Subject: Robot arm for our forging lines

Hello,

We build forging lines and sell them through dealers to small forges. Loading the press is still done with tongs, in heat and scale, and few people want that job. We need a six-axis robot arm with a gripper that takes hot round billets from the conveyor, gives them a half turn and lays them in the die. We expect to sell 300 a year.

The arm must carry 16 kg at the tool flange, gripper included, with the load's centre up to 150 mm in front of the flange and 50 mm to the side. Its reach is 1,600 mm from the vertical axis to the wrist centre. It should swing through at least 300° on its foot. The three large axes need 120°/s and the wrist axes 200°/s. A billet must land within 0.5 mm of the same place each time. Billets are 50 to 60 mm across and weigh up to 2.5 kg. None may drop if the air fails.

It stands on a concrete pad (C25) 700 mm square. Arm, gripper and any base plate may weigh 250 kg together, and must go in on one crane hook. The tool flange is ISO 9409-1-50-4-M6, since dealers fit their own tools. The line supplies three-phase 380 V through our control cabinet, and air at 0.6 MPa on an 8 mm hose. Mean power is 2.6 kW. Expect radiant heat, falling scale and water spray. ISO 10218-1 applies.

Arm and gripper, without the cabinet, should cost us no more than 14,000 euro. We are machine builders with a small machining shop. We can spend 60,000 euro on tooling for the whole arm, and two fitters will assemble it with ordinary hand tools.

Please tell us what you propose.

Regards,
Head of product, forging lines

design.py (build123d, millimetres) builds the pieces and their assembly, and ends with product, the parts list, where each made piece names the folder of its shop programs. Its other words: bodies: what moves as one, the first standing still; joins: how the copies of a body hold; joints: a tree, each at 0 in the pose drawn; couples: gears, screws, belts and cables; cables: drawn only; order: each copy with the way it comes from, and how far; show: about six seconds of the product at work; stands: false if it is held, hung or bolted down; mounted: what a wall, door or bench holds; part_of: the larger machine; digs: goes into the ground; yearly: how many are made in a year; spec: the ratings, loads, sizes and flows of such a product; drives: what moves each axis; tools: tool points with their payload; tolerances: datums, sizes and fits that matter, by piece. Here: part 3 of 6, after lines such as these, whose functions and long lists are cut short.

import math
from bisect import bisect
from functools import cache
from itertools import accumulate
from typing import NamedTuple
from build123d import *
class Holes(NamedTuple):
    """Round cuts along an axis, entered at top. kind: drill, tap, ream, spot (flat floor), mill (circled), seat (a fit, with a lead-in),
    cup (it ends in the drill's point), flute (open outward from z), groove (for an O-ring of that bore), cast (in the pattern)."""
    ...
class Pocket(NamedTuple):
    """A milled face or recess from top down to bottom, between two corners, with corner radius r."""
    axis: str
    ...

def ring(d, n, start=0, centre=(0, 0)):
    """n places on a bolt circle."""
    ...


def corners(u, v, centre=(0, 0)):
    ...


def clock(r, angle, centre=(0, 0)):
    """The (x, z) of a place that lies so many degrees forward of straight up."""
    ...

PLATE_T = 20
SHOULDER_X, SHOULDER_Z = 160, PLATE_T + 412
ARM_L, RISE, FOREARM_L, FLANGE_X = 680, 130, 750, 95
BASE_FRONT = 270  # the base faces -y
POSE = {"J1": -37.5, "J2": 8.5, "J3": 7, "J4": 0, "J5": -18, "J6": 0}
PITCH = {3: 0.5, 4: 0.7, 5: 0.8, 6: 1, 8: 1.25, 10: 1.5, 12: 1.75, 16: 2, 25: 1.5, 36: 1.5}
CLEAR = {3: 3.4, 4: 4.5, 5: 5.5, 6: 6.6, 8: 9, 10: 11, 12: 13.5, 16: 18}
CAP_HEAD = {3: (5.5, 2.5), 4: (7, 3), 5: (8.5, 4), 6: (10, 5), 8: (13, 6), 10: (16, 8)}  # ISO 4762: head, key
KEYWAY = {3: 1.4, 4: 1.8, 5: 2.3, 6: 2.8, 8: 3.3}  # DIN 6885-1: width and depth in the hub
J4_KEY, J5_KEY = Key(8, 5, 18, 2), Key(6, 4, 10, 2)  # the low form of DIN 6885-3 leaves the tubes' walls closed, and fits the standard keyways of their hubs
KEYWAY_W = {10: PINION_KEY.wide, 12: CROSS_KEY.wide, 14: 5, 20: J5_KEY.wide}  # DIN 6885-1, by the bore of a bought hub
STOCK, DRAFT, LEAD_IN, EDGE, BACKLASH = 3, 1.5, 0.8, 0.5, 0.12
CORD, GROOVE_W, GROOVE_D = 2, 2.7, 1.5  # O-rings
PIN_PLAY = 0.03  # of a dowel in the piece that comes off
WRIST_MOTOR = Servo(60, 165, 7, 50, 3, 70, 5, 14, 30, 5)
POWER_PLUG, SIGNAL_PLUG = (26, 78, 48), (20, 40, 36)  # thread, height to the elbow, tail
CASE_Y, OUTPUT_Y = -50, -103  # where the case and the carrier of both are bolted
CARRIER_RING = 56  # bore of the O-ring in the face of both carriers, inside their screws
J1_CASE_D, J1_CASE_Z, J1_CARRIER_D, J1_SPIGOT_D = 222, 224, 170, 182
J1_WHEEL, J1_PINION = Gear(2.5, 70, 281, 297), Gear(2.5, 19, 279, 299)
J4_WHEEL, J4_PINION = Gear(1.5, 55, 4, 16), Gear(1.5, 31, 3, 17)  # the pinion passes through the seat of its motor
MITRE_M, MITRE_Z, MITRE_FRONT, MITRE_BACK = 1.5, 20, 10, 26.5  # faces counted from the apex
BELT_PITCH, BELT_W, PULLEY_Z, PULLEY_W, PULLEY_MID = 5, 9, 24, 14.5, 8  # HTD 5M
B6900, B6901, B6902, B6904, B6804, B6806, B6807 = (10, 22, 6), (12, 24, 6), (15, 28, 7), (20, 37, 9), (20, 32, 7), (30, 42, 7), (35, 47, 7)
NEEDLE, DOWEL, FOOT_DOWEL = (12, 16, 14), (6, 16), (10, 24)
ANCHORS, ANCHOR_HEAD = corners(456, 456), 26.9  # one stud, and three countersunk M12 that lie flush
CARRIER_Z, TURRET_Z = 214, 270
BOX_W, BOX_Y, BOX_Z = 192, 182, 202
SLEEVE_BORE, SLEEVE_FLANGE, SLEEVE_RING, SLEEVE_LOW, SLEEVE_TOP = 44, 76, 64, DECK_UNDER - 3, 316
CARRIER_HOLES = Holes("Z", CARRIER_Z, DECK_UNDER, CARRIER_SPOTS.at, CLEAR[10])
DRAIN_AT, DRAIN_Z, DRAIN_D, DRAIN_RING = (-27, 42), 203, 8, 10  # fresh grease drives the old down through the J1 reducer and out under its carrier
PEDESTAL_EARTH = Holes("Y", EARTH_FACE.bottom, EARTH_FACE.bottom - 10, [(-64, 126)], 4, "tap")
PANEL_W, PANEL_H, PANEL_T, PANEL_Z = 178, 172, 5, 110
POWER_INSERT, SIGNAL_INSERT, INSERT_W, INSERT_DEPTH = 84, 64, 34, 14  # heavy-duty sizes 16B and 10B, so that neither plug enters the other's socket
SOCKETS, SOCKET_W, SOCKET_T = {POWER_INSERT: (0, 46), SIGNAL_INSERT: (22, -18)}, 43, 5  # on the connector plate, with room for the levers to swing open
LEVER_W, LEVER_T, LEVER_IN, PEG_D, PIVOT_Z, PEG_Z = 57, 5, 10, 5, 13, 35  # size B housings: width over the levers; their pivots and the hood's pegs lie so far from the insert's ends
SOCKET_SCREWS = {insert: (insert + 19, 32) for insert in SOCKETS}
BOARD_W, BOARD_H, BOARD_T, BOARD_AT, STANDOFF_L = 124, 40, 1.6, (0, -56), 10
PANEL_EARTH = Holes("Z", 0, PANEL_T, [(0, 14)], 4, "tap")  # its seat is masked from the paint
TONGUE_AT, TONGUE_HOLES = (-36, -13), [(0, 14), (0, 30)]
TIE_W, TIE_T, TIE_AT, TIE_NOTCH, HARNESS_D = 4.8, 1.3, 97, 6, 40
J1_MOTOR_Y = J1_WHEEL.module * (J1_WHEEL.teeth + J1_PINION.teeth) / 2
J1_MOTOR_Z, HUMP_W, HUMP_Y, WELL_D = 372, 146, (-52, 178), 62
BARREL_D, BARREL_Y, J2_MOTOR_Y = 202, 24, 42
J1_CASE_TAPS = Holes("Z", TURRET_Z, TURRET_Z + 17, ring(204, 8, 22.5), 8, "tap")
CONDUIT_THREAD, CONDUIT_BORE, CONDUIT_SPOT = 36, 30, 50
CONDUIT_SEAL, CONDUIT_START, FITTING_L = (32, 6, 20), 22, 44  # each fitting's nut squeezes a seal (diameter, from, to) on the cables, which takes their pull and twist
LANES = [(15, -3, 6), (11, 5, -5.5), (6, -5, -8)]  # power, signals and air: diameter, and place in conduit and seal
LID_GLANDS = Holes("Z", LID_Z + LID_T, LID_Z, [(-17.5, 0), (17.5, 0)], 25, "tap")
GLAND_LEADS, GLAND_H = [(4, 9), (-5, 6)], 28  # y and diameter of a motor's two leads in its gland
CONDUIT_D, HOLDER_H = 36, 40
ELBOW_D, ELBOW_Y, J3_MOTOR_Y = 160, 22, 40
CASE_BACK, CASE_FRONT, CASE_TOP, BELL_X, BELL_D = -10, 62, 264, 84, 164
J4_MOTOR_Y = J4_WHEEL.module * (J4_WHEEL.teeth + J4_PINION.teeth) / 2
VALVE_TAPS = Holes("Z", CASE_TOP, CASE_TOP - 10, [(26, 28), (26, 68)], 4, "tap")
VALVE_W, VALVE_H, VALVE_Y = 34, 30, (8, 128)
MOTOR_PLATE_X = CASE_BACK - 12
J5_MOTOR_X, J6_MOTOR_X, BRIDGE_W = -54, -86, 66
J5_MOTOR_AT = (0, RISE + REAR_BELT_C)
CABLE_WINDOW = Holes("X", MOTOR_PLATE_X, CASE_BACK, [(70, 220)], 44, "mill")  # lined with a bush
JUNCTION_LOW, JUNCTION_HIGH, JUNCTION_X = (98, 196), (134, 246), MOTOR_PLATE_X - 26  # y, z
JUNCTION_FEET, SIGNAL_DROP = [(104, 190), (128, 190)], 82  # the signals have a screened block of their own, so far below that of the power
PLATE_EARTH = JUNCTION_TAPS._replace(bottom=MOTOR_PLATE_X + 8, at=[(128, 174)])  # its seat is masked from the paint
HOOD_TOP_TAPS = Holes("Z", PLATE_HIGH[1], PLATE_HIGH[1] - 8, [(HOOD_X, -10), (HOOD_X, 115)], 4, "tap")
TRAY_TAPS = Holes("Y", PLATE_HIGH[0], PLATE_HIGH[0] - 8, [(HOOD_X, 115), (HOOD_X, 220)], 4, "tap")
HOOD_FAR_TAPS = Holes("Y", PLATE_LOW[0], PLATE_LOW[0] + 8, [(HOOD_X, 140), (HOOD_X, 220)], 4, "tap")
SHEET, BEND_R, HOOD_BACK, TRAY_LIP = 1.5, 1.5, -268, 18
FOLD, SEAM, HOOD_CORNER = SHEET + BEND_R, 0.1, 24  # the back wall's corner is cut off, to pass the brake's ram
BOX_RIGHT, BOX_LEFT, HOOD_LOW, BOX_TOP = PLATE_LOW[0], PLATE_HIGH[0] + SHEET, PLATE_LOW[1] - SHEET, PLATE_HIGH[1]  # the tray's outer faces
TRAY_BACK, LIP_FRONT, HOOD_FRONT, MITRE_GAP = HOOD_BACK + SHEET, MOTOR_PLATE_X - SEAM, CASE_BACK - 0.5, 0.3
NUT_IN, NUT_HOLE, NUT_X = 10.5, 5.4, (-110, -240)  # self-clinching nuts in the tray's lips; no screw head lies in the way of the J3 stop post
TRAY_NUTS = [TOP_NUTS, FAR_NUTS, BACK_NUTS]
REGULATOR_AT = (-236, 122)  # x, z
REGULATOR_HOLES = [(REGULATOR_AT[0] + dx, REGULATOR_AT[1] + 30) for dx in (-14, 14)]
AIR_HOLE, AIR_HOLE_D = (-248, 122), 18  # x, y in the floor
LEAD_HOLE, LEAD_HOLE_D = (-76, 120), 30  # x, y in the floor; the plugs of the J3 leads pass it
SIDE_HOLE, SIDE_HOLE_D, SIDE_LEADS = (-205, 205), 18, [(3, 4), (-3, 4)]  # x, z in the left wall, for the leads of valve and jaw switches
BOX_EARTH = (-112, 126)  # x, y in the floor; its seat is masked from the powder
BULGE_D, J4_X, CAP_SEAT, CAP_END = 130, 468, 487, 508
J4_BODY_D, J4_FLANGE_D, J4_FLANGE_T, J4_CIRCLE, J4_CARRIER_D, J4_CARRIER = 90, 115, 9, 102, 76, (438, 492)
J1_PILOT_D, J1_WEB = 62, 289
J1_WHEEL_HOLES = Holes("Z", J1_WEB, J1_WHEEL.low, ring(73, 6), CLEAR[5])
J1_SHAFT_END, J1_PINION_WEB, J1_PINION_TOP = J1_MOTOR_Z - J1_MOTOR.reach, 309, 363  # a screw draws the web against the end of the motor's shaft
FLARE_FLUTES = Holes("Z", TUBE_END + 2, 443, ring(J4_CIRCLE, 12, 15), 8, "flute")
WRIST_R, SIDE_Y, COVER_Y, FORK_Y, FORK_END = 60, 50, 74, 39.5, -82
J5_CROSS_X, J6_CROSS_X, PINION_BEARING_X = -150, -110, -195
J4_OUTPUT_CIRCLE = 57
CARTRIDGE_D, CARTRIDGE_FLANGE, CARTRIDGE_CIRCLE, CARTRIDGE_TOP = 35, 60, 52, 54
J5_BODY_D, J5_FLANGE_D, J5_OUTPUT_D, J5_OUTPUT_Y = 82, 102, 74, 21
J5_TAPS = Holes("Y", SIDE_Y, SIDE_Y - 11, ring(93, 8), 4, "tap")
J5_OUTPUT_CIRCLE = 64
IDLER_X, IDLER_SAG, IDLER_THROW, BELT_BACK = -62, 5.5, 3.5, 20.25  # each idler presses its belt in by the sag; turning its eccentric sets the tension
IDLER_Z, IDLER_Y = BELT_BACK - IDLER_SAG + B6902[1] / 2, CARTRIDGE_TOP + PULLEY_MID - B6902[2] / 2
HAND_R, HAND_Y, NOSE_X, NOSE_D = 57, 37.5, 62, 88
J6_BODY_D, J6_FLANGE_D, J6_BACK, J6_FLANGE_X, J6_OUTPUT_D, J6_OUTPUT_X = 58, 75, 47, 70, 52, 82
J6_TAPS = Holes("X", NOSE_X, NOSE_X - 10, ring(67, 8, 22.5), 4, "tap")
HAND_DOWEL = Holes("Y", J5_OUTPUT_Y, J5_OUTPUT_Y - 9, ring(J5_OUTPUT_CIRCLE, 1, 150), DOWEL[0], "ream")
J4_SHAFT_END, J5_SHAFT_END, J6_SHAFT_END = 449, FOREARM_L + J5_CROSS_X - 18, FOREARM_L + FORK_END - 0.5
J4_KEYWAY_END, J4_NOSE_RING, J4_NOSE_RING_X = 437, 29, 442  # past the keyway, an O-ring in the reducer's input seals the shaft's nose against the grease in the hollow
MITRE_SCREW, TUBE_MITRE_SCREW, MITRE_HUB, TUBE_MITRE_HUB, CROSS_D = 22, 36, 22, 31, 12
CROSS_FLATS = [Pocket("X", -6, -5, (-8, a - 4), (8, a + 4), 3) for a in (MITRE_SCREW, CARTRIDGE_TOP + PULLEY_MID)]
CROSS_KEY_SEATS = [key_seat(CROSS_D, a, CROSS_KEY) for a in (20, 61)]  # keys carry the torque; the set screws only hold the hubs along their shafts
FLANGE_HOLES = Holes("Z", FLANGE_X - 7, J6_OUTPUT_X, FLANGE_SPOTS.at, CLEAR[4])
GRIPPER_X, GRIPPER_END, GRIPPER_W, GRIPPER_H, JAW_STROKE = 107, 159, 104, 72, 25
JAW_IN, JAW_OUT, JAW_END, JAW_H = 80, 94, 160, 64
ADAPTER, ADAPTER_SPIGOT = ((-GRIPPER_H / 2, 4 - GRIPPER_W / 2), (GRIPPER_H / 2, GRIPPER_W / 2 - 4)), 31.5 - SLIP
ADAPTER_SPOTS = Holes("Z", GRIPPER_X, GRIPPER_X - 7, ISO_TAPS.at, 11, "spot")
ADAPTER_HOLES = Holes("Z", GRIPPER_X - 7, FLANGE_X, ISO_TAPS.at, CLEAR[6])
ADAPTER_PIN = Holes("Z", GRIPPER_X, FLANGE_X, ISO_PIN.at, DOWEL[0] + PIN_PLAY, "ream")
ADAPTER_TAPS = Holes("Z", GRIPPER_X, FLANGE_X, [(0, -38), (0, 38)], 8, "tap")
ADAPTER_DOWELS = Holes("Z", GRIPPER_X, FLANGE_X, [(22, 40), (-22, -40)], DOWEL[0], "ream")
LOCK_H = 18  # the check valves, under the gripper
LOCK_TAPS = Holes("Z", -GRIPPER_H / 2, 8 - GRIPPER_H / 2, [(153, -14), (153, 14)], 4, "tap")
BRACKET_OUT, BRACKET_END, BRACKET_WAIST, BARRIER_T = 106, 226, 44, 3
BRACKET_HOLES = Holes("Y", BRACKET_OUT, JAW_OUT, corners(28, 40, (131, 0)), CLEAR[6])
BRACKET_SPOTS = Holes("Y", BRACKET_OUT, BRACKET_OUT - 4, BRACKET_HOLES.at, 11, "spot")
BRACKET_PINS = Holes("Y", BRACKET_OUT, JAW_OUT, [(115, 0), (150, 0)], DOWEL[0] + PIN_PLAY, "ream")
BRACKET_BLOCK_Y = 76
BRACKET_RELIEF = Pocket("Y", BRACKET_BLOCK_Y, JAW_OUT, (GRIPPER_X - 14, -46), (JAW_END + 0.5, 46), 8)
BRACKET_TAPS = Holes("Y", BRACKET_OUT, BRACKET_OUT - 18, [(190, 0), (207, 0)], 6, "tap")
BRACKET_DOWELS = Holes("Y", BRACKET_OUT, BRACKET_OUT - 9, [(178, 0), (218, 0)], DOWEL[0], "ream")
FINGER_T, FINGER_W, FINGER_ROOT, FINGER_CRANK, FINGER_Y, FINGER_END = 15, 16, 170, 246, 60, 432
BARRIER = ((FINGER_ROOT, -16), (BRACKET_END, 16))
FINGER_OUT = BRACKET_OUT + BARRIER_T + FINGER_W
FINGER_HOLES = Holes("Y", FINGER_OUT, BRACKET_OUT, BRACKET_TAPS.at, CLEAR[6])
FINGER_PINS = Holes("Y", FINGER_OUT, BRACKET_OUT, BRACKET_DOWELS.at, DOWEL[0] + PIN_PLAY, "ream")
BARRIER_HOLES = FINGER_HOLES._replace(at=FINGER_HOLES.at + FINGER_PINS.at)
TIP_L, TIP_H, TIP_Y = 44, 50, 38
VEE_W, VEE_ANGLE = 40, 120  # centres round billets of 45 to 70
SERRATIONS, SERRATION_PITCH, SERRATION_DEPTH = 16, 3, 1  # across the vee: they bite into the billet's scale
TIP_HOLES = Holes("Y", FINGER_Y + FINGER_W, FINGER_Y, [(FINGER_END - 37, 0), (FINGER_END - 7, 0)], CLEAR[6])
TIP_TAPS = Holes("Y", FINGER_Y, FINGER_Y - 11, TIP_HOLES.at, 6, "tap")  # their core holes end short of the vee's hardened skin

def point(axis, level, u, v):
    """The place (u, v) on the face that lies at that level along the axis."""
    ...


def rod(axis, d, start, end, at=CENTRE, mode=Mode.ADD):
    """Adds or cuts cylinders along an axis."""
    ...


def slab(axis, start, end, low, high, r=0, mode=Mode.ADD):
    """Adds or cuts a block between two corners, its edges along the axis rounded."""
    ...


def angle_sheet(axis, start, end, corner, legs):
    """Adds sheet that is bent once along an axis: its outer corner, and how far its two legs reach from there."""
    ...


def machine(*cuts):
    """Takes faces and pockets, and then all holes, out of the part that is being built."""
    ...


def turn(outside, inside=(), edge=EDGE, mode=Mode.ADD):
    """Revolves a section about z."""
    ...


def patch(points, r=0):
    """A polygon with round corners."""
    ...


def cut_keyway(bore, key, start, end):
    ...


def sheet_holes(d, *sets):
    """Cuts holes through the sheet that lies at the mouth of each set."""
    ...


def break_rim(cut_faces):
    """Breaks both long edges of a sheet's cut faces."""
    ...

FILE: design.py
def make_box_hood():
    right, top = BOX_RIGHT - SHEET, BOX_TOP + SHEET
    with BuildPart() as hood:
        angle_sheet("X", HOOD_BACK + FOLD, HOOD_FRONT, (right, top), (BOX_LEFT - right, HOOD_LOW - top))
        angle_sheet("Y", right + FOLD, BOX_LEFT, (HOOD_BACK, top), (TRAY_LIP, HOOD_LOW - top))
        slab("Y", right, BOX_RIGHT, (TRAY_BACK + SEAM, HOOD_LOW), (HOOD_BACK + FOLD, top - FOLD))  # the two walls meet in a corner weld
        slab("X", HOOD_BACK, TRAY_BACK, (BOX_RIGHT + SEAM, HOOD_LOW), (right + FOLD, top - FOLD))
        corner = patch([(BOX_LEFT, HOOD_LOW), (BOX_LEFT, HOOD_LOW + HOOD_CORNER), (BOX_LEFT - HOOD_CORNER, HOOD_LOW)])
        extrude(Plane.YZ.offset(HOOD_BACK) * corner, FOLD, both=True, mode=Mode.SUBTRACT)
        break_rim(hood.faces().filter_by(lambda face: 2 * face.area / face.outer_wire().length < SHEET and face.area > SHEET * TRAY_LIP))
        sheet_holes(CLEAR[5], HOOD_TOP_TAPS, HOOD_FAR_TAPS, *TRAY_NUTS)
    return hood.part


def make_box_tray():
    back = TRAY_BACK + FOLD
    with BuildPart() as tray:
        angle_sheet("X", back, HOOD_FRONT, (BOX_LEFT, HOOD_LOW), (BOX_RIGHT + FOLD - BOX_LEFT, BOX_TOP - FOLD - HOOD_LOW))
        angle_sheet("X", back, LIP_FRONT, (BOX_RIGHT, HOOD_LOW), (TRAY_LIP, TRAY_LIP))  # the four lips that the hood lies on
        angle_sheet("X", back, LIP_FRONT, (BOX_LEFT, BOX_TOP), (-TRAY_LIP, -TRAY_LIP))
        angle_sheet("Y", BOX_RIGHT + FOLD, BOX_LEFT - FOLD, (TRAY_BACK, HOOD_LOW), (TRAY_LIP, TRAY_LIP))
        angle_sheet("Z", HOOD_LOW + FOLD, BOX_TOP - FOLD, (TRAY_BACK, BOX_LEFT), (TRAY_LIP, -TRAY_LIP))
        with BuildSketch(Plane.YZ.offset(TRAY_BACK)):  # mitre between the rear ones
            with Locations((BOX_LEFT - TRAY_LIP / 2, HOOD_LOW + TRAY_LIP / 2)):
                Rectangle(2 * TRAY_LIP, math.sqrt(2) * MITRE_GAP, rotation=-45)
        extrude(amount=SHEET + SEAM, mode=Mode.SUBTRACT)
        break_rim(tray.faces().group_by(Axis.X)[-1])  # the hood covers the others
        sheet_holes(NUT_HOLE, *TRAY_NUTS)
        sheet_holes(CLEAR[4], TRAY_TAPS, TRAY_TAPS._replace(at=REGULATOR_HOLES))
        rod("Y", SIDE_HOLE_D, BOX_LEFT - FOLD, BOX_LEFT, [SIDE_HOLE], Mode.SUBTRACT)
        for at, d in ((LEAD_HOLE, LEAD_HOLE_D), (AIR_HOLE, AIR_HOLE_D), (BOX_EARTH, CLEAR[4])):
            rod("Z", d, HOOD_LOW, HOOD_LOW + FOLD, [at], Mode.SUBTRACT)
    return tray.part


def make_gripper_adapter():
    with BuildPart() as adapter:
        slab("Z", FLANGE_X, GRIPPER_X, *ADAPTER, 4)
        rod("Z", ADAPTER_SPIGOT, FLANGE_X - 4, FLANGE_X)  # enters the 31.5 H7 of ISO 9409-1
        chamfer(adapter.edges().sort_by(Axis.Z)[0], EDGE)
        machine(ADAPTER_SPOTS, ADAPTER_HOLES, ADAPTER_PIN, ADAPTER_TAPS, ADAPTER_DOWELS)
    return adapter.part


BRACKET_SIDE = [(GRIPPER_X, -JAW_H / 2), (JAW_END + 8, -JAW_H / 2), (JAW_END + 20, -BRACKET_WAIST / 2), (BRACKET_END, -BRACKET_WAIST / 2)]
BRACKET_OUTLINE, BRACKET_RADII = BRACKET_SIDE + [(x, -z) for x, z in BRACKET_SIDE[::-1]], [0, 0, 10, 0, 0, 10, 0, 0]


def make_finger_bracket():
    with BuildPart() as bracket:
        with BuildSketch(Plane.XZ.offset(-BRACKET_OUT)) as side:
            Polygon(*BRACKET_OUTLINE, align=None)
            fillet(side.vertices().group_by(Axis.X)[2], max(BRACKET_RADII))
        extrude(amount=BRACKET_OUT - BRACKET_BLOCK_Y)
        machine(BRACKET_RELIEF, BRACKET_SPOTS, BRACKET_HOLES, BRACKET_PINS, BRACKET_TAPS, BRACKET_DOWELS)
    return bracket.part


def make_heat_barrier():
    """Stainless steel passes a tenth of the heat that the bracket does, and neither chars nor creeps under the screws."""
    with BuildPart() as barrier:
        slab("Y", BRACKET_OUT, BRACKET_OUT + BARRIER_T, *BARRIER)
        machine(BARRIER_HOLES)
    return barrier.part


FINGER_OUTLINE = [(FINGER_ROOT, FINGER_OUT - FINGER_W), (FINGER_CRANK, FINGER_OUT - FINGER_W), (FINGER_CRANK, FINGER_Y), (FINGER_END, FINGER_Y),
                  (FINGER_END, FINGER_Y + FINGER_W), (FINGER_CRANK + 16, FINGER_Y + FINGER_W), (FINGER_CRANK + 16, FINGER_OUT), (FINGER_ROOT, FINGER_OUT)]
FINGER_R = 4


def make_finger():
    with BuildPart() as finger:
        extrude(patch(FINGER_OUTLINE, FINGER_R), FINGER_T / 2, both=True)
        machine(FINGER_HOLES, FINGER_PINS, TIP_HOLES)
    return finger.part


TIP_MID = FINGER_END - TIP_L / 2
VEE_SLOPE = 1 / math.tan(math.radians(VEE_ANGLE / 2))
VEE_ROOT = TIP_Y + VEE_SLOPE * VEE_W / 2
VEE_RELIEF = Pocket("Y", TIP_Y + 9, TIP_Y + 13, (TIP_MID - 3, -TIP_H / 2 - 6), (TIP_MID + 3, TIP_H / 2 + 6), 2.5)


def make_finger_tip():
    with BuildPart() as tip:
        slab("Y", TIP_Y, FINGER_Y, (FINGER_END - TIP_L, -TIP_H / 2), (FINGER_END, TIP_H / 2))
        extrude(patch([(TIP_MID - VEE_W / 2, TIP_Y), (TIP_MID + VEE_W / 2, TIP_Y), (TIP_MID, VEE_ROOT)]), TIP_H, both=True, mode=Mode.SUBTRACT)
        with BuildSketch(Plane.YZ.offset(TIP_MID), mode=Mode.PRIVATE) as grooves:
            high = 1.1 * SERRATION_DEPTH
            half = high / math.sqrt(1 - VEE_SLOPE ** 2)  # as a point of 90 degrees leaves it on a slope
            with Locations((VEE_ROOT + SERRATION_DEPTH, 0)), GridLocations(0, SERRATION_PITCH, 1, SERRATIONS):
                Polygon((0, 0), (-high, half), (-high, -half), align=None)
        for side in (1, -1):
            extrude(grooves.sketch, TIP_L, dir=(side, -VEE_SLOPE, 0), mode=Mode.SUBTRACT)
        machine(VEE_RELIEF, TIP_TAPS)
    return tip.part


# ================================================================ bought pieces, to their catalogue sizes
TOOTHED_M4, SPRING_M4, WASHER_M5, WASHER_M10 = (4.3, 8, 0, 0.8), (4.1, 7.6, 0, 0.9), (5.3, 10, 0, 1), (10.5, 20, 0, 2)  # the first two as pressed flat
LARGE_M4, LARGE_M6, LUG_T, LUG_L = (4.3, 12, 0, 1), (6.4, 25, 0, 4), 0.8, 18.3
EARTH_STACK = TOOTHED_M4[-1] + LUG_T + SPRING_M4[-1]


def hexagon(flats, start, end, mode=Mode.ADD):
    with BuildSketch(Plane.XY.offset(start)) as shape:
        RegularPolygon(flats / 2, 6, major_radius=False)
    extrude(shape.sketch, end - start, mode=mode)


def shank(d, length):
    return [(d - 1.2 * PITCH[d], -length), (d, 0.6 * PITCH[d] - length), (d, 0)]


@cache
def make_cap_screw(d, length):
    head, key = CAP_HEAD[d]
    with BuildPart() as screw:
        turn(shank(d, length) + [(head, 0), (head, 0.9 * d), (0.9 * head, d)], edge=0)
        hexagon(key, 0.45 * d, d, Mode.SUBTRACT)
    return screw.part


@cache
def make_set_screw():
    with BuildPart() as screw:
        turn(shank(4, 6), edge=0)
        hexagon(2, -2, 0, Mode.SUBTRACT)
    return screw.part


def make_idler_screw():
    with BuildPart() as screw:
        turn(shank(4, 25) + [(7.6, 0), (7.6, 0.4), (6.9, 0.9), (3.1, 2.2)], edge=0)
        hexagon(2.5, 0.9, 2.2, Mode.SUBTRACT)
    return screw.part


def make_anchor_screw():
    with BuildPart() as screw:
        turn(shank(12, PLATE_T)[:2] + [(12, 6 - ANCHOR_HEAD / 2), (ANCHOR_HEAD, 0)], edge=0)
        hexagon(8, -4.5, 0, Mode.SUBTRACT)
    return screw.part


def make_earth_lug():
    """Crimp ring terminal M4: the ring lies on z = 0 and the wire leaves along +x."""
    with BuildPart() as lug:
        rod("Z", 8.5, 0, LUG_T)
        slab("Z", 0, LUG_T, (0, -1.7), (8.5, 1.7))
        rod("X", 4.9, 7.8, LUG_L, [(0, 2)])
        rod("Z", 4.3, 0, LUG_T, mode=Mode.SUBTRACT)
    return lug.part


def make_cable_tie(d, half, drop):
    """Closed round a diameter d about z, and round a flat of that half width which lies so far along -y."""
    with BuildPart() as tie:
        for grow, mode in ((TIE_T, Mode.ADD), (0, Mode.SUBTRACT)):
            r, corner = d / 2 + grow, Vector(half + 0.6 * grow, -drop - grow)
            touch = clock(r, math.degrees(math.atan2(corner.X, corner.Y) - math.acos(r / corner.length)))
            with BuildSketch():
                with BuildLine():
                    Polyline(touch, corner, (-corner.X, corner.Y), (-touch[0], touch[1]))
                    ThreePointArc(touch, (0, r), (-touch[0], touch[1]))
                make_face()
            extrude(amount=TIE_W / 2, both=True, mode=mode)
        slab("Y", -drop - 0.5, -drop - 6, (-4, -4), (4, 4), 1)  # head
    return tie.part


def make_foot_bolt():
    with BuildPart() as bolt:
        turn(shank(16, 40), edge=0)
        hexagon(24, 0, 10)
    return bolt.part


def make_nut(d, flats, high):
    with BuildPart() as nut:
        hexagon(flats, 0, high)
        Hole(d / 2)
    return nut.part


def make_clinch_nut():
    with BuildPart() as nut:
        turn([(NUT_HOLE, -0.9), (NUT_HOLE, 0), (7.9, 0), (7.9, 2)], [(4, -0.9), (4, 2)], edge=0)
    return nut.part


@cache
def make_ring(bore, outside, start, end):
    """Washers, bearing rings, seals and other plain rings."""
    with BuildPart() as part:
        rod("Z", outside, start, end)
        if bore:
            rod("Z", bore, start, end, mode=Mode.SUBTRACT)
    return part.part


def race(size):
    """The outside of a ball bearing's inner ring."""
    return size[0] + (0.45 if size == B6806 else 0.317) * (size[1] - size[0])


def make_inner_ring(size):
    return make_ring(size[0], race(size), 0, size[2])


def make_outer_ring(size):
    return make_ring(race(size) + 0.6, size[1], 0, size[2])


@cache
def make_dowel(size=DOWEL):
    d, length = size
    with BuildPart() as pin:
        turn([(d, 0), (d, length)], edge=0.6)
    return pin.part


@cache
def make_key(size):
    with BuildPart() as key:
        slab("X", 0, size.high, (-size.wide / 2, -size.long / 2), (size.wide / 2, size.long / 2), size.wide / 2)
    return key.part


@cache
def make_o_ring(bore):
    with BuildPart() as seal:
        Torus(bore / 2 + CORD / 2, CORD / 2)
    return seal.part


def cut_groove(seat, middle):
    turn([(seat + 2, middle - GROOVE_W / 2), (seat + 2, middle + GROOVE_W / 2)],
         [(seat - 2 * GROOVE_D, middle - GROOVE_W / 2), (seat - 2 * GROOVE_D, middle + GROOVE_W / 2)], 0, Mode.SUBTRACT)


def make_lip_seal(size):
    """Its open side, which faces the grease, looks up."""
    bore, outside, wide = size
    wall = min(2.5, (outside - bore) / 6)
    with BuildPart() as seal:
        turn([(outside, 0), (outside, wide)], [(bore, 0), (bore, wide)], edge=0)
        turn([(outside - 2 * wall, 2.5), (outside - 2 * wall, wide)], [(bore + 2 * wall, 2.5), (bore + 2 * wall, wide)], 0, Mode.SUBTRACT)
    return seal.part


@cache
def make_screw_plug(d):
    with BuildPart() as plug:
        turn(shank(d, d) + [(d + 5, 0), (d + 5, 3)], edge=0)
        hexagon(d / 2, -2, 3, Mode.SUBTRACT)
    return plug.part


def rotor_section(m):
    """Encoder disc, brake disc, magnets and shaft, from the rear."""
    return [(0.4 * m.side, 8 - m.length), (0.4 * m.side, 11 - m.length), (m.shaft, 11 - m.length), (m.shaft, -0.76 * m.length), (0.62 * m.side, -0.76 * m.length),
            (0.62 * m.side, -0.73 * m.length), (m.shaft + 3, -0.73 * m.length), (m.shaft + 3, -0.6 * m.length), (0.54 * m.side, -0.6 * m.length),
            (0.54 * m.side, -0.12 * m.length), (m.shaft + 3, -0.12 * m.length), (m.shaft + 3, 0), (m.shaft, 0), (m.shaft, m.reach)]


def sockets(m):
    """z of the power socket and of the encoder socket, on the motor's +x side."""
    return -0.52 * m.length if m.side > 100 else -0.66 * m.length, 20 - m.length

@cache
def make_motor_case(m):
    """AC servo motor with brake and encoder: flange face on z = 0, shaft towards +z."""
    half, cap = m.side / 2, -0.84 * m.length
    with BuildPart() as case:
        slab("Z", -m.flange, 0, (-half, -half), (half, half), 0.1 * m.side)
        with BuildSketch(Plane.XY.offset(cap)):
            RectangleRounded(m.side - 1, m.side - 1, 0.1 * m.side)
            with PolarLocations(m.circle / 2 + 4, 4, 45):  # room for the screw heads
                Circle(CAP_HEAD[m.screw][0] / 2 + 6, mode=Mode.SUBTRACT)
        extrude(amount=-cap - m.flange)
        for seam in (-0.12 * m.length, -0.62 * m.length):  # joints of the end shields
            with BuildSketch(Plane.XY.offset(seam)):
                Rectangle(m.side + 2, m.side + 2)
                RectangleRounded(m.side - 3, m.side - 3, 0.1 * m.side, mode=Mode.SUBTRACT)
            extrude(amount=1.5, mode=Mode.SUBTRACT)
        turn([(0.3 * m.side, -1.5 - m.length), (0.33 * m.side, -m.length), (0.76 * m.side, -m.length), (0.82 * m.side, 4 - m.length), (0.84 * m.side, cap - 6),
              (m.side - 4, cap - 5), (m.side - 4, cap)], edge=0)  # encoder cap, with its flange and centre boss
        turn([(m.pilot, 0), (m.pilot, m.pilot_l - 0.5), (m.pilot - 1, m.pilot_l)], edge=0)
        rod("Z", CLEAR[m.screw], -m.flange, 0, ring(m.circle, 4, 45), Mode.SUBTRACT)
        for z, plug in zip(sockets(m), (POWER_PLUG, SIGNAL_PLUG)):
            if m.side <= 100:  # the smaller motors have flat sockets
                slab("X", 0.35 * m.side, half + 9, (-9, z - 11), (9, z + 11), 2)
            else:
                slab("X", 0.35 * m.side, half + 3, (-plug[0] / 2 - 4, z - plug[0] / 2 - 4), (plug[0] / 2 + 4, z + plug[0] / 2 + 4), 3)
                rod("X", plug[0], half, half + 15, [(0, z)])
        room = rotor_section(m)
        steps = [(d + 0.8, z + (0.4 if d > after or d < before else -0.4)) for (d, z), before, after in
                 zip(room, [0] + [d for d, _ in room], [d for d, _ in room[1:]] + [m.shaft])]
        turn(steps, edge=0, mode=Mode.SUBTRACT)
    return case.part


@cache
def make_motor_rotor(m):
    """With the key that it comes with, on +x."""
    with BuildPart() as rotor:
        turn(rotor_section(m), edge=0)
        chamfer(rotor.edges().sort_by(Axis.Z)[-1], EDGE)
        slab("X", 0, m.shaft / 2 + KEYWAY[m.key] - 0.3, (0.08 - m.key / 2, m.reach * 0.35), (m.key / 2 - 0.08, m.reach - 2), m.key / 2)
        if m.side >= 100:
            rod("Z", 6, m.reach - 18, m.reach, mode=Mode.SUBTRACT)
    return rotor.part


@cache
def make_motor_plug(size):
    """Angled circular plug: its coupling nut stands on z = 0, its tail points to +x."""
    d, high, tail = size
    with BuildPart() as plug:
        turn([(d + 7, 0), (d + 7, 16), (d + 1, 16), (d + 1, high)])
        with Locations((0, 0, high)):
            Sphere(d / 2 + 2)
        rod("X", d, 0, tail - 12, [(0, high)])
        rod("X", d + 4, tail - 12, tail, [(0, high)])
        rod("Z", d, 0, 12, mode=Mode.SUBTRACT)
    return plug.part


@cache
def make_cycloidal_case(u):
    """J2 and J3: the flange seats on z = 0 and the output looks up."""
    with BuildPart() as case:
        top = u.thick + 14
        turn([(u.spigot, -u.depth), (u.spigot, 0), (u.flange, 0), (u.flange, u.thick), (u.spigot, u.thick), (u.spigot, top)],
             [(u.carrier + 0.6, -u.depth), (u.carrier + 0.6, 0), (u.carrier + 8.6, 0), (u.carrier + 8.6, u.thick), (u.carrier + 0.6, u.thick), (u.carrier + 0.6, top)], edge=0)
        cut_groove(u.spigot, -6)
        rod("Z", CLEAR[u.case_screw], 0, u.thick, ring(u.case_circle, 16), Mode.SUBTRACT)
    return case.part


def output_holes(u):
    return ring(u.output_circle, u.output_screws, 180 / u.output_screws)


@cache
def make_cycloidal_carrier(u):
    top = CASE_Y - OUTPUT_Y
    with BuildPart() as carrier:
        turn([(u.carrier, -u.depth), (u.carrier, 0.2), (u.carrier + 8, 0.2), (u.carrier + 8, u.thick - 0.2), (u.carrier, u.thick - 0.2), (u.carrier, top)],
             [(37, -u.depth), (37, top)], edge=0)
        turn([(CARRIER_RING + 2 * GROOVE_W, z) for z in (top - GROOVE_D, top)], [(CARRIER_RING, z) for z in (top - GROOVE_D, top)], 0, Mode.SUBTRACT)
        rod("Z", 10, top - 20, top, output_holes(u), Mode.SUBTRACT)
    return carrier.part


def input_gear_span(m, motor_y):
    """z of the motor shaft's end and of the seat of the gear's screw, in the reducer."""
    end = CASE_Y - motor_y + m.reach
    return end, end + 44


@cache
def make_cycloidal_input(m, motor_y):
    end, seat = input_gear_span(m, motor_y)
    with BuildPart() as gear:
        turn([(36, end - 0.7 * m.reach), (36, end + 30), (26, end + 30), (26, 8)],
             [(m.shaft + 0.02, end - 0.7 * m.reach), (m.shaft + 0.02, end), (CLEAR[6], end), (CLEAR[6], seat), (13, seat), (13, 8)], edge=0)
        cut_keyway(m.shaft, m.key, end - 0.7 * m.reach, end)
    return gear.part


def make_j1_case():
    with BuildPart() as case:
        turn([(J1_CASE_D, J1_CASE_Z), (J1_CASE_D, TURRET_Z), (J1_SPIGOT_D, TURRET_Z), (J1_SPIGOT_D, TURRET_Z + 7)],
             [(J1_CARRIER_D + 0.6, J1_CASE_Z), (J1_CARRIER_D + 0.6, 236), (180.6, 236), (180.6, 260), (J1_CARRIER_D + 0.6, 260), (J1_CARRIER_D + 0.6, TURRET_Z + 7)], edge=0)
        rod("Z", CLEAR[8], J1_CASE_Z, TURRET_Z, J1_CASE_TAPS.at, Mode.SUBTRACT)
        rod("Z", 14, J1_CASE_Z, J1_CASE_Z + 10, J1_CASE_TAPS.at, Mode.SUBTRACT)
    return case.part


def make_j1_carrier():
    with BuildPart() as carrier:
        turn([(J1_CARRIER_D, CARRIER_Z), (J1_CARRIER_D, 236.2), (180, 236.2), (180, 259.8), (J1_CARRIER_D, 259.8), (J1_CARRIER_D, TURRET_Z + 7)],
             [(58, CARRIER_Z), (58, 222), (96.6, 222), (96.6, 262), (84.6, 262), (84.6, TURRET_Z + 7)], edge=0)
        rod("Z", 10, CARRIER_Z, CARRIER_Z + 20, CARRIER_HOLES.at, Mode.SUBTRACT)
        rod("Z", DRAIN_D, CARRIER_Z, TURRET_Z + 7, [DRAIN_AT], Mode.SUBTRACT)  # grease way, turned to the pedestal's drain
    return carrier.part


def make_j1_centre_shaft():
    with BuildPart() as shaft:
        turn([(96, 222.2), (96, 261.8), (84, 261.8), (84, J1_WHEEL.low), (J1_PILOT_D, J1_WHEEL.low), (J1_PILOT_D, J1_WHEEL.low + 6)], [(56, 222.2), (56, J1_WHEEL.low + 6)], edge=0)
        rod("Z", 5, J1_WHEEL.low - 12, J1_WHEEL.low, J1_WHEEL_HOLES.at, Mode.SUBTRACT)
    return shaft.part


J4_BOLTS = Holes("Z", *J4_CARRIER, ring(J4_OUTPUT_CIRCLE, 6, 90), CLEAR[6])


def make_j4_case():
    with BuildPart() as case:
        turn([(J4_BODY_D, 441), (J4_BODY_D, J4_X), (J4_FLANGE_D, J4_X), (J4_FLANGE_D, J4_X + J4_FLANGE_T), (J4_BODY_D, J4_X + J4_FLANGE_T), (J4_BODY_D, 486)],
             [(J4_CARRIER_D + 0.6, 441), (J4_CARRIER_D + 0.6, 452), (82.6, 452), (82.6, 476), (J4_CARRIER_D + 0.6, 476), (J4_CARRIER_D + 0.6, 486)], edge=0)
        cut_groove(J4_BODY_D, J4_X - 5)
        rod("Z", CLEAR[4], J4_X, J4_X + J4_FLANGE_T, FLARE_FLUTES.at, Mode.SUBTRACT)
    return case.part


def make_j4_carrier():
    back, front = J4_CARRIER
    with BuildPart() as carrier:
        turn([(J4_CARRIER_D, back), (J4_CARRIER_D, 452.2), (82, 452.2), (82, 475.8), (J4_CARRIER_D, 475.8), (J4_CARRIER_D, front)],
             [(40.6, back), (40.6, 452), (45.6, 452), (45.6, 484), (28, 484), (28, front)], edge=0)
        machine(J4_BOLTS)
        rod("Z", DOWEL[0] + PIN_PLAY, front - 9, front, [(-J4_OUTPUT_CIRCLE / 2, 0)], Mode.SUBTRACT)
    return carrier.part


def make_j4_input():
    with BuildPart() as shaft:
        turn([(39, 410), (40, 412), (40, 452.2), (45, 452.2), (45, 483.8)],
             [(35, 410), (30.03, 414), (30.03, J4_SHAFT_END + 1), (26, J4_SHAFT_END + 1), (26, 483.8)], edge=0)  # with lead-ins for the seal and the shaft
        cut_keyway(30, J4_KEY.wide, 410, J4_KEYWAY_END)
        rod("Z", J4_NOSE_RING + 2 * CORD, J4_NOSE_RING_X - GROOVE_W / 2, J4_NOSE_RING_X + GROOVE_W / 2, mode=Mode.SUBTRACT)
    return shaft.part


def make_j5_case():
    with BuildPart() as case:
        turn([(J5_BODY_D, 25), (J5_BODY_D, SIDE_Y), (J5_FLANGE_D, SIDE_Y), (J5_FLANGE_D, CARTRIDGE_TOP)],
             [(J5_OUTPUT_D + 0.6, 25), (J5_OUTPUT_D + 0.6, 28), (78.6, 28), (78.6, 34), (62, 34), (62, 48), (16.6, 48), (16.6, CARTRIDGE_TOP)], edge=0)
        rod("Z", CLEAR[4], SIDE_Y, CARTRIDGE_TOP, J5_TAPS.at, Mode.SUBTRACT)
    return case.part


def make_j5_output():
    with BuildPart() as output:
        turn([(J5_OUTPUT_D, J5_OUTPUT_Y), (J5_OUTPUT_D, 28.2), (78, 28.2), (78, 33.8)], edge=0)
        rod("Z", 5, J5_OUTPUT_Y, J5_OUTPUT_Y + 11, ring(J5_OUTPUT_CIRCLE, 6), Mode.SUBTRACT)
        rod("Z", DOWEL[0] + PIN_PLAY, J5_OUTPUT_Y, J5_OUTPUT_Y + 9, [(x, -z) for x, z in HAND_DOWEL.at], Mode.SUBTRACT)
    return output.part


def make_j5_wave_generator():
    with BuildPart() as cam:
        turn([(61.2, 34.2), (61.2, 47.8), (16, 47.8), (16, CARTRIDGE_TOP), (CROSS_D, CARTRIDGE_TOP), (CROSS_D, 68)], edge=0)
        machine(CROSS_FLATS[1], CROSS_KEY_SEATS[1])
    return cam.part


J6_BOLTS = Holes("Z", J6_FLANGE_X, NOSE_X, J6_TAPS.at, CLEAR[4])


def make_j6_case():
    with BuildPart() as case:
        turn([(J6_BODY_D, J6_BACK), (J6_BODY_D, NOSE_X), (J6_FLANGE_D, NOSE_X), (J6_FLANGE_D, J6_FLANGE_X), (J6_BODY_D, J6_FLANGE_X), (J6_BODY_D, J6_OUTPUT_X - 3)],
             [(16.6, J6_BACK), (16.6, 54), (43, 54), (43, 68), (54.6, 68), (54.6, 74), (J6_OUTPUT_D + 0.6, 74), (J6_OUTPUT_D + 0.6, J6_OUTPUT_X - 3)], edge=0)
        machine(J6_BOLTS)
    return case.part


def make_j6_output():
    with BuildPart() as output:
        turn([(54, 68.2), (54, 73.8), (J6_OUTPUT_D, 73.8), (J6_OUTPUT_D, J6_OUTPUT_X)], edge=0)
        rod("Z", 4, J6_OUTPUT_X - 9, J6_OUTPUT_X, FLANGE_HOLES.at, Mode.SUBTRACT)
    return output.part


def make_j6_wave_generator():
    with BuildPart() as cam:
        turn([(CROSS_D, 11), (CROSS_D, MITRE_BACK), (16, MITRE_BACK), (16, 54.2), (42.2, 54.2), (42.2, 67.8)], edge=0)
        machine(CROSS_FLATS[0], CROSS_KEY_SEATS[0])
    return cam.part


@cache
def make_mitre_gear(bore=CROSS_D):
    """The apex is the origin and the hub lies towards +z, with a tooth and the keyway on +x and the set screw on -x.
    The one on the J5 shaft has a long hub; the one on the J6 shaft is clamped endwise and has no set screw."""
    m, r, root2 = MITRE_M, MITRE_M * MITRE_Z / 2, math.sqrt(2)
    cone = lambda h: (r + h / root2, r - h / root2)  # on the back cone, h above the pitch circle
    virtual = r * root2
    involute = lambda q: math.tan(a := math.acos(min(virtual * math.cos(math.radians(20)) / q, 1))) - a
    half_gap = lambda h: ((math.pi * m / 2 + 1.5 * BACKLASH) / (2 * virtual) - involute(virtual) + involute(virtual + h)) * (virtual + h)
    hub, back, screw = (MITRE_HUB, MITRE_BACK, MITRE_SCREW) if bore <= CROSS_D else (TUBE_MITRE_HUB, J5_CROSS_X - PINION_BEARING_X, TUBE_MITRE_SCREW)
    collar, tip, heel = race(B6901 if bore <= CROSS_D else B6904) - 0.4, cone(m), cone(-2 * m)
    flank = [(cone(h)[0], half_gap(h), cone(h)[1]) for h in (-1.25 * m, -0.45 * m, 0.35 * m, 1.2 * m)]
    gap = flank + [(x, -y, z) for x, y, z in flank[::-1]]
    with BuildPart() as gear:
        turn([(2 * tip[0] * MITRE_FRONT / tip[1], MITRE_FRONT), (2 * tip[0], tip[1]), (2 * heel[0], heel[1]), (hub, heel[1] + (0 if hub == MITRE_HUB else 3)),
              (hub, back - 0.5), (collar, back - 0.5), (collar, back)],
             [(bore + 0.02, MITRE_FRONT), (bore + 0.02, back)] if bore <= CROSS_D else [(14, MITRE_FRONT), (14, 17.5), (bore + 0.02, 17.5), (bore + 0.02, back)], edge=0)
        heel_end = [Vector(p) * 1.02 for p in gap]
        tooth_gap = Solid(Shell([Face(Wire.make_polygon(wall)) for wall in [heel_end] + [[(0, 0, 0), a, b] for a, b in zip(heel_end, heel_end[1:] + heel_end[:1])]]))
        with PolarLocations(0, MITRE_Z, 180 / MITRE_Z):
            add(tooth_gap, mode=Mode.SUBTRACT)
        cut_keyway(bore, KEYWAY_W[bore], MITRE_FRONT if bore <= CROSS_D else back - 16, back)
        if bore >= CROSS_D:
            rod("X", 4, -hub, -bore / 2 + 1, [(0, screw)], Mode.SUBTRACT)
    return gear.part


PULLEY_R = PULLEY_Z * BELT_PITCH / (2 * math.pi)


@cache
def make_pulley(bore, flanged=True):
    """HTD pulley without a hub: its collar stands on z = 0, and its set screw lies in a groove on -x. A belt slides on sideways where there are no flanges."""
    with BuildPart() as pulley:
        with BuildSketch(Plane.XY.offset(1.5)):
            Circle(PULLEY_R - 0.57)
            with PolarLocations(PULLEY_R - 0.57, PULLEY_Z):
                SlotOverall(4.6, 3.3, mode=Mode.SUBTRACT)
        extrude(amount=PULLEY_W - 1.5)
        if bore != WRIST_MOTOR.shaft:  # the collar bears on an inner ring
            rod("Z", bore + 3.4, 0, 1.5)
        for z in (1.5, PULLEY_W - 1.5) * flanged:
            rod("Z", 42, z, z + 1.5)
        rod("Z", bore + 0.02, 0, PULLEY_W, mode=Mode.SUBTRACT)
        rod("X", 4, -22, 1 - bore / 2, [(0, PULLEY_MID)], Mode.SUBTRACT)
        cut_keyway(bore, KEYWAY_W[bore], 0, PULLEY_W)
    return pulley.part


def make_belt(centres, sag=0):
    """Round two equal pulleys, at the origin and at x = centres; an idler presses the span on +y in by sag."""
    wrap, idler = math.pi * PULLEY_R, centres + IDLER_X

    def along(s, h):
        side, s = divmod(s % (2 * (centres + wrap)), centres + wrap)
        turned_by = max(s - centres, 0) / PULLEY_R
        x, y = min(s, centres) + (PULLEY_R + h) * math.sin(turned_by), (PULLEY_R + h) * math.cos(turned_by)
        return (centres - x, -y) if side else (x, y - sag * max(min(s / idler, (s - centres) / IDLER_X), 0))

    tooth = [(-1.5, -0.6), (-0.8, -2.5), (0.8, -2.5), (1.5, -0.6)]
    with BuildPart() as belt:
        with BuildSketch():
            with Locations((centres / 2, 0)):
                SlotCenterToCenter(centres, 2 * BELT_BACK)
            if sag:
                Polygon((0, BELT_BACK), (idler, BELT_BACK - sag), (centres, BELT_BACK), (idler, 2 * BELT_BACK), align=None, mode=Mode.SUBTRACT)
            Polygon(*[along(k * BELT_PITCH + u, h) for k in range(round(2 * (centres + wrap) / BELT_PITCH)) for u, h in tooth][::-1], align=None, mode=Mode.SUBTRACT)
        extrude(amount=BELT_W / 2, both=True)
    return belt.part


def make_panel_socket(insert):
    half = insert / 2
    with BuildPart() as socket:
        slab("Z", 0, SOCKET_T, (-half - 14.5, -SOCKET_W / 2), (half + 14.5, SOCKET_W / 2), 4)
        slab("Z", SOCKET_T, 26, (-half - 3, -20), (half + 3, 20), 4)
        slab("Z", -INSERT_DEPTH, 0, (-half, -INSERT_W / 2), (half, INSERT_W / 2), 3)  # contact insert
        rod("Y", PEG_D, -LEVER_W / 2, LEVER_W / 2, [(side * (half - LEVER_IN), PIVOT_Z) for side in (1, -1)])  # pivots of the levers
        slab("Z", 14, 26, (1 - half, -16), (half - 1, 16), 2, Mode.SUBTRACT)
        slab("Z", 14, 26, (half - 7, 10), (half - 1, 16))  # keying corner
        rod("Z", CLEAR[4], 0, SOCKET_T, corners(*SOCKET_SCREWS[insert]), Mode.SUBTRACT)
    return socket.part


def make_panel_plug(insert):
    half = insert / 2
    with BuildPart() as plug:
        with BuildSketch(Plane.XY.offset(26)):
            RectangleRounded(insert + 16, SOCKET_W - 1, 5)
        with BuildSketch(Plane.XY.offset(80)):
            RectangleRounded(insert - 10, 38, 9)
        loft()
        slab("Z", 15, 26, (1.1 - half, -15.9), (half - 1.1, 15.9), 2)
        slab("Z", 15, 26, (half - 7.2, 9.8), (half - 1, 16), mode=Mode.SUBTRACT)
        rod("Y", PEG_D, -LEVER_W / 2, LEVER_W / 2, [(side * (half - LEVER_IN), PEG_Z) for side in (1, -1)])  # pegs for the levers
        hexagon(33, 80, 88)
        turn([(31, 88), (31, 104), (24, 110)], edge=0)
    return plug.part


def make_panel_lever():
    """The stirrup that locks a hood on its socket, with its pivot on x = 0. It is drawn shut, with open hooks for pivots and pegs."""
    with BuildPart() as lever:
        extrude(Plane.XZ * patch([(-6, PIVOT_Z - 6), (7, PIVOT_Z - 6), (28, PEG_Z - 5), (28, PEG_Z + 9), (-6, PEG_Z + 6)], 3), LEVER_W / 2, both=True)
        slab("Z", 0, 2 * PEG_Z, (-LEVER_IN, LEVER_T - LEVER_W / 2), (21, LEVER_W / 2 - LEVER_T), mode=Mode.SUBTRACT)
        for z in (PIVOT_Z, PEG_Z):
            slab("Y", -LEVER_W, LEVER_W, (-2 * LEVER_IN, z - PEG_D / 2), (PEG_D / 2, z + PEG_D / 2), PEG_D / 2, Mode.SUBTRACT)
    return lever.part


def make_air_inlet():
    """Bulkhead push-in union, M14 x 1: its collar lies on z = 0."""
    with BuildPart() as union:
        rod("Z", 14, -18, 12)
        hexagon(17, 0, 5)
        Hole(2)
    return union.part


def make_lid_gland():
    with BuildPart() as gland:
        rod("Z", LID_GLANDS.d, -8, 0)
        hexagon(29, 0, 6)
        turn([(28, 6), (28, GLAND_H - 6), (22, GLAND_H)], edge=0)
        for y, d in GLAND_LEADS:
            rod("Z", d, -8, GLAND_H, [(0, y)], Mode.SUBTRACT)
    return gland.part


def make_conduit_fitting():
    with BuildPart() as fitting:
        rod("Z", CONDUIT_THREAD, -11, 0)
        hexagon(42, 0, 8)
        turn([(45, 8), (45, CONDUIT_START - 2), (42, CONDUIT_START - 2), (42, CONDUIT_START), (45, CONDUIT_START), (45, FITTING_L)])  # clamping nut and socket
        rod("Z", CONDUIT_BORE, -11, CONDUIT_START, mode=Mode.SUBTRACT)
        rod("Z", *CONDUIT_SEAL, mode=Mode.SUBTRACT)
        rod("Z", CONDUIT_D + 0.5, CONDUIT_START, FITTING_L, mode=Mode.SUBTRACT)
    return fitting.part


def make_conduit_seal():
    with BuildPart() as seal:
        rod("Z", *CONDUIT_SEAL)
        for d, *at in LANES:
            rod("Z", d, *CONDUIT_SEAL[1:], [at], Mode.SUBTRACT)
    return seal.part


def make_window_bush():
    d, long = CABLE_WINDOW.d, CASE_BACK - MOTOR_PLATE_X - 0.5
    with BuildPart() as bush:
        turn([(d + 5, -2), (d + 5, 0), (d + 0.1, 0), (d + 0.1, long)], [(d - 1, -2), (d - 4, 0), (d - 4, long - 2), (d - 2, long)], edge=0)
    return bush.part


def make_conduit_holder():
    """Its foot stands on z = 0 and the conduit runs along x."""
    with BuildPart() as holder:
        rod("Z", 28, 0, HOLDER_H - CONDUIT_D / 2)
        rod("X", CONDUIT_D + 12, -11, 11, [(0, HOLDER_H)])
        rod("X", CONDUIT_D + 1, -20, 20, [(0, HOLDER_H)], Mode.SUBTRACT)
        rod("Z", CLEAR[6], 0, 8, mode=Mode.SUBTRACT)
        rod("Z", 11, 8, 2 * HOLDER_H, mode=Mode.SUBTRACT)
    return holder.part


def make_valve():
    """5/2 solenoid valve with push-in fittings, drawn on the elbow. Its spring position closes the jaws."""
    x, low, top = VALVE_TAPS.at[0][0], CASE_TOP, CASE_TOP + VALVE_H
    with BuildPart() as valve:
        slab("Z", low, top - 4, (x - VALVE_W / 2, VALVE_Y[0]), (x + VALVE_W / 2, 84), 2)
        slab("Z", low + 2, top, (x - 13, 84), (x + 13, VALVE_Y[1] - 8), 3)  # coil
        rod("Y", 12, VALVE_Y[1] - 8, VALVE_Y[1], [(x, low + 15)])
        rod("X", 13, x, x + 34, [(38, low + 14), (58, low + 14)])  # outlets
        rod("X", 13, x - 32, x, [(48, low + 14)])  # inlet
        rod("Z", CLEAR[4], low, top, VALVE_TAPS.at, Mode.SUBTRACT)
    return valve.part


def make_regulator():
    """Pressure regulator with its gauge, drawn on the side of the box."""
    (x, z), y = REGULATOR_AT, BOX_LEFT
    with BuildPart() as regulator:
        slab("Y", y, y + 3, (x - 21, z - 10), (x + 21, z + 37), 3)  # bracket
        slab("Y", y + 3, y + 40, (x - 20, z - 20), (x + 20, z + 20), 6)
        rod("Z", 28, z - 56, z - 20, [(x, y + 22)])  # knob
        rod("Y", 40, y + 40, y + 58, [(x, z)])  # gauge
        rod("X", 13, x - 30, x + 30, [(y + 26, z)])
        rod("Y", CLEAR[4], y, y + 3, REGULATOR_HOLES, Mode.SUBTRACT)
    return regulator.part


def make_junction_block():
    """Plug-in terminal block, drawn on the motor plate: an arm cable enters its upper rows, and the motors' leads its lower ones."""
    with BuildPart() as block:
        slab("X", JUNCTION_X, MOTOR_PLATE_X, JUNCTION_LOW, JUNCTION_HIGH, 2)
        slab("X", MOTOR_PLATE_X - 4, MOTOR_PLATE_X, (JUNCTION_LOW[0], JUNCTION_LOW[1] - 12), JUNCTION_HIGH, 2)  # foot
        rod("X", CLEAR[4], MOTOR_PLATE_X - 4, MOTOR_PLATE_X, JUNCTION_FEET, Mode.SUBTRACT)
    return block.part


def make_grommet(hole, leads):
    """leads: x and diameter of each cable that it closes on."""
    with BuildPart() as grommet:
        turn([(hole + 6, -2), (hole + 6, 0), (hole, 0), (hole, SHEET), (hole + 6, SHEET), (hole + 6, SHEET + 2)], edge=0)
        for x, d in leads:
            rod("Z", d, -2, SHEET + 2, [(x, 0)], Mode.SUBTRACT)
    return grommet.part


PISTON_D, PISTON_ROD = 32, 14
PISTON, GUIDE = (125.5, 17.5), (150, -17)  # x, z of the left jaw's rods
AIR_PORT, SWITCH_PLUG = (116, 9, -GRIPPER_H / 2 - LOCK_H / 2), (116, 30, -GRIPPER_H / 2 - 6)  # x, y, z of a fitting, and of the switches' plug


def make_gripper_body():
    """Wide parallel air gripper: each jaw has a piston rod and a rack, and a pinion keeps them in step."""
    half = GRIPPER_W / 2
    with BuildPart() as case:
        slab("Y", -half, half, (GRIPPER_X, -GRIPPER_H / 2), (GRIPPER_END, GRIPPER_H / 2), 3)
        for side in (1, -1):
            for x in (135, 146):  # switch grooves
                slab("Y", -half, half, (x - 2, side * GRIPPER_H / 2 - 2), (x + 2, side * GRIPPER_H / 2 + 2), mode=Mode.SUBTRACT)
            rod("Y", PISTON_ROD + 0.1, 0, side * half, [(PISTON[0], side * PISTON[1])], Mode.SUBTRACT)
            rod("Y", PISTON_D + 0.1, side * (-JAW_STROKE - 5), side * 5, [(PISTON[0], side * PISTON[1])], Mode.SUBTRACT)
            rod("Y", 14.1, -half, half, [(GUIDE[0], side * GUIDE[1])], Mode.SUBTRACT)
            slab("Y", side * 8, side * 32, (133, GRIPPER_H / 2 - 2), (137, GRIPPER_H / 2 + 1))  # jaw switches: open, and shut on nothing
        rod("Z", 10, SWITCH_PLUG[2] - 5, -GRIPPER_H / 2, [(SWITCH_PLUG[0] + 10, SWITCH_PLUG[1])])
        rod("X", 9, SWITCH_PLUG[0], SWITCH_PLUG[0] + 10, [SWITCH_PLUG[1:]])
        rod("Z", LOCK_TAPS.d, LOCK_TAPS.top, LOCK_TAPS.bottom, LOCK_TAPS.at, Mode.SUBTRACT)
        rod("X", DOWEL[0] + PIN_PLAY, GRIPPER_X, GRIPPER_X + 9, [(v, -u) for u, v in ADAPTER_DOWELS.at], Mode.SUBTRACT)
        rod("X", 19.4, GUIDE[0] - 5.2, GUIDE[0] + 5.2, mode=Mode.SUBTRACT)
        rod("X", CLEAR[8], GRIPPER_X, GRIPPER_END, [(v, u) for u, v in ADAPTER_TAPS.at], Mode.SUBTRACT)
    return case.part


def make_check_valve():
    """Two pilot-operated check valves in a block that lies on the gripper's ports. A cylinder vents only while the other tube has pressure, so lost air or a burnt tube leaves the jaws shut."""
    with BuildPart() as valve:
        slab("Z", LOCK_TAPS.top - LOCK_H, LOCK_TAPS.top, (AIR_PORT[0] + 10, -20), (GRIPPER_END, 20), 2)
        rod("X", 11, AIR_PORT[0], AIR_PORT[0] + 10, [(side * AIR_PORT[1], AIR_PORT[2]) for side in (1, -1)])  # push-in fittings
        rod("Z", CLEAR[4], LOCK_TAPS.top - LOCK_H, LOCK_TAPS.top, LOCK_TAPS.at, Mode.SUBTRACT)
        rod("Z", 7, LOCK_TAPS.top - LOCK_H - 8, LOCK_TAPS.top - LOCK_H, [(138, side * AIR_PORT[1]) for side in (1, -1)])  # buttons that vent by hand
    return valve.part


def make_gripper_pinion():
    with BuildPart() as pinion:
        rod("X", 19.2, GUIDE[0] - 5, GUIDE[0] + 5)
    return pinion.part


def make_gripper_jaw():
    with BuildPart() as jaw:
        slab("Y", JAW_IN, JAW_OUT, (GRIPPER_X + 1, -JAW_H / 2), (JAW_END, JAW_H / 2), 3)
        rod("Y", PISTON_ROD, 0, JAW_IN, [PISTON])
        rod("Y", PISTON_D, -5, 5, [PISTON])
        rod("Y", 14, -26, JAW_IN, [GUIDE])
        rod("Y", 6, JAW_IN + 2, JAW_OUT, BRACKET_HOLES.at, Mode.SUBTRACT)
        rod("Y", DOWEL[0], JAW_OUT - 9, JAW_OUT, BRACKET_PINS.at, Mode.SUBTRACT)
    return jaw.part


# ================================================================ where everything lies
TURRET = Rot(0, 0, BASE_FRONT + POSE["J1"])
ARM = TURRET * Pos(SHOULDER_X, 0, SHOULDER_Z) * Rot(0, POSE["J2"], 0)
ELBOW = ARM * Pos(0, 0, ARM_L) * Rot(0, POSE["J3"], 0)
WRIST = ELBOW * Pos(FOREARM_L, 0, RISE) * Rot(POSE["J4"], 0, 0)
HAND = WRIST * Rot(0, POSE["J5"], 0)
TOOL = HAND * Rot(POSE["J6"], 0, 0)
BASE = Location()
X, Y, Z = Vector(1, 0, 0), Vector(0, 1, 0), Vector(0, 0, 1)


def seat(frame, origin, z, x):
    """A place in a frame: its origin, and the ways of its z and x."""
    return frame * Plane(origin, x_dir=x, z_dir=z).location


def spun(angle):
    return Rot(0, 0, angle)


def lifted(z):
    return Pos(0, 0, z)


PANEL = seat(BASE, (0, BOX_Y, PANEL_Z), Y, -X)
BOARD = PANEL * Pos(*BOARD_AT, PANEL_T - STANDOFF_L) * Rot(0, 180, 0)
J1_DRIVE = seat(TURRET, (0, J1_MOTOR_Y, J1_MOTOR_Z), -Z, -X)
J1_GEAR = TURRET * Pos(0, J1_MOTOR_Y, 0) * spun(90)
J1_CENTRE = TURRET * spun(90)
J2_DRIVE = seat(TURRET, (SHOULDER_X, J2_MOTOR_Y, SHOULDER_Z), -Y, Z)
J2_CASE = seat(TURRET, (SHOULDER_X, CASE_Y, SHOULDER_Z), -Y, Z)
J2_OUTPUT = seat(ARM, (0, CASE_Y, 0), -Y, Z)
J3_DRIVE = seat(ELBOW, (0, J3_MOTOR_Y, 0), -Y, -X)
J3_CASE = seat(ELBOW, (0, CASE_Y, 0), -Y, -X)
J3_OUTPUT = seat(ARM, (0, CASE_Y, ARM_L), -Y, Z)
FOREARM = seat(ELBOW, (0, 0, RISE), X, -Z)  # z is the elbow's x
ROLLED = seat(WRIST, (-FOREARM_L, 0, 0), X, -Z)  # the same, turning with J4
J4_DRIVE = seat(ELBOW, (MOTOR_PLATE_X, J4_MOTOR_Y, RISE), X, Z)
J4_GEAR = seat(ELBOW, (0, J4_MOTOR_Y, RISE), X, Z) * spun(90 / J4_PINION.teeth)
J4_LINE = seat(ELBOW, (0, 0, RISE), X, Y)
J5_DRIVE = seat(ELBOW, (J5_MOTOR_X, *J5_MOTOR_AT), X, Y)
J6_DRIVE = seat(ELBOW, (J6_MOTOR_X, 0, RISE), X, -Z)
J5_LINE = seat(WRIST, (-FOREARM_L, 0, 0), X, -Y)
J6_LINE = seat(WRIST, (-FOREARM_L, 0, 0), X, Y)
J5_PINION = seat(WRIST, (J5_CROSS_X, 0, 0), -X, -Y)
J6_PINION = seat(WRIST, (J6_CROSS_X, 0, 0), -X, Y)
J5_CROSS = seat(WRIST, (J5_CROSS_X, 0, 0), Y, X)
J6_CROSS = seat(WRIST, (J6_CROSS_X, 0, 0), -Y, X)
J6_CENTRE = seat(WRIST, (0, 0, 0), -Y, X)
J5_UNIT = seat(WRIST, (0, 0, 0), Y, X)
J6_UNIT = seat(HAND, (0, 0, 0), X, Y)
FLANGE = seat(TOOL, (0, 0, 0), X, -Z)
CROSSES = [J5_CROSS, J6_CROSS, J6_CENTRE]
MESH = spun(45)  # brings a tooth gap of the side gear to the pinion's tooth, and a groove of the pulley to the belt's
JAWS = [TOOL, TOOL * Rot(180, 0, 0)]
RIGHT_COVER = WRIST * Rot(180, 0, 0)
MITRES = [frame * MESH for frame in CROSSES] + [J6_UNIT]
SIDE_PULLEYS = [frame * MESH * lifted(CARTRIDGE_TOP) for frame in CROSSES] + [J5_UNIT * lifted(CARTRIDGE_TOP)]
PULLEY_NAMES = ["Flanged pulley-1", "Flanged pulley-2", "Plain pulley-1", "Plain pulley-2"]
IDLERS = [seat(WRIST, (IDLER_X, 0, -side * IDLER_Z), Y * side, X) for side in (1, -1)]
EARTHS = [seat(PANEL, (*PANEL_EARTH.at[0], 0), -Z, X), seat(ELBOW, (MOTOR_PLATE_X, *PLATE_EARTH.at[0]), -X, -Y), seat(ELBOW, (*BOX_EARTH, HOOD_LOW + SHEET), Z, -X),
          seat(BASE, point("Y", PEDESTAL_EARTH.top, *PEDESTAL_EARTH.at[0]), Y, -Z)]
LINERS = [BASE, lifted(SLEEVE_LOW + SLEEVE_TOP) * Rot(180, 0, 0)]
TONGUE = PANEL * Pos(*TONGUE_AT)
SOCKET_PLACES = {insert: PANEL * Pos(*at, PANEL_T) for insert, at in SOCKETS.items()}
LEVERS = [place * spun(end) * Pos(insert / 2 - LEVER_IN, 0) for insert, place in SOCKET_PLACES.items() for end in (0, 180)]
GLANDS = [TURRET * Pos(*at, LID_GLANDS.top) for at in LID_GLANDS.at]
WRIST_LINE = seat(WRIST, (0, 0, 0), X, Y)
J1_PINION_SEAT = J1_GEAR * lifted(J1_PINION_WEB) * Rot(180, 0, 0)
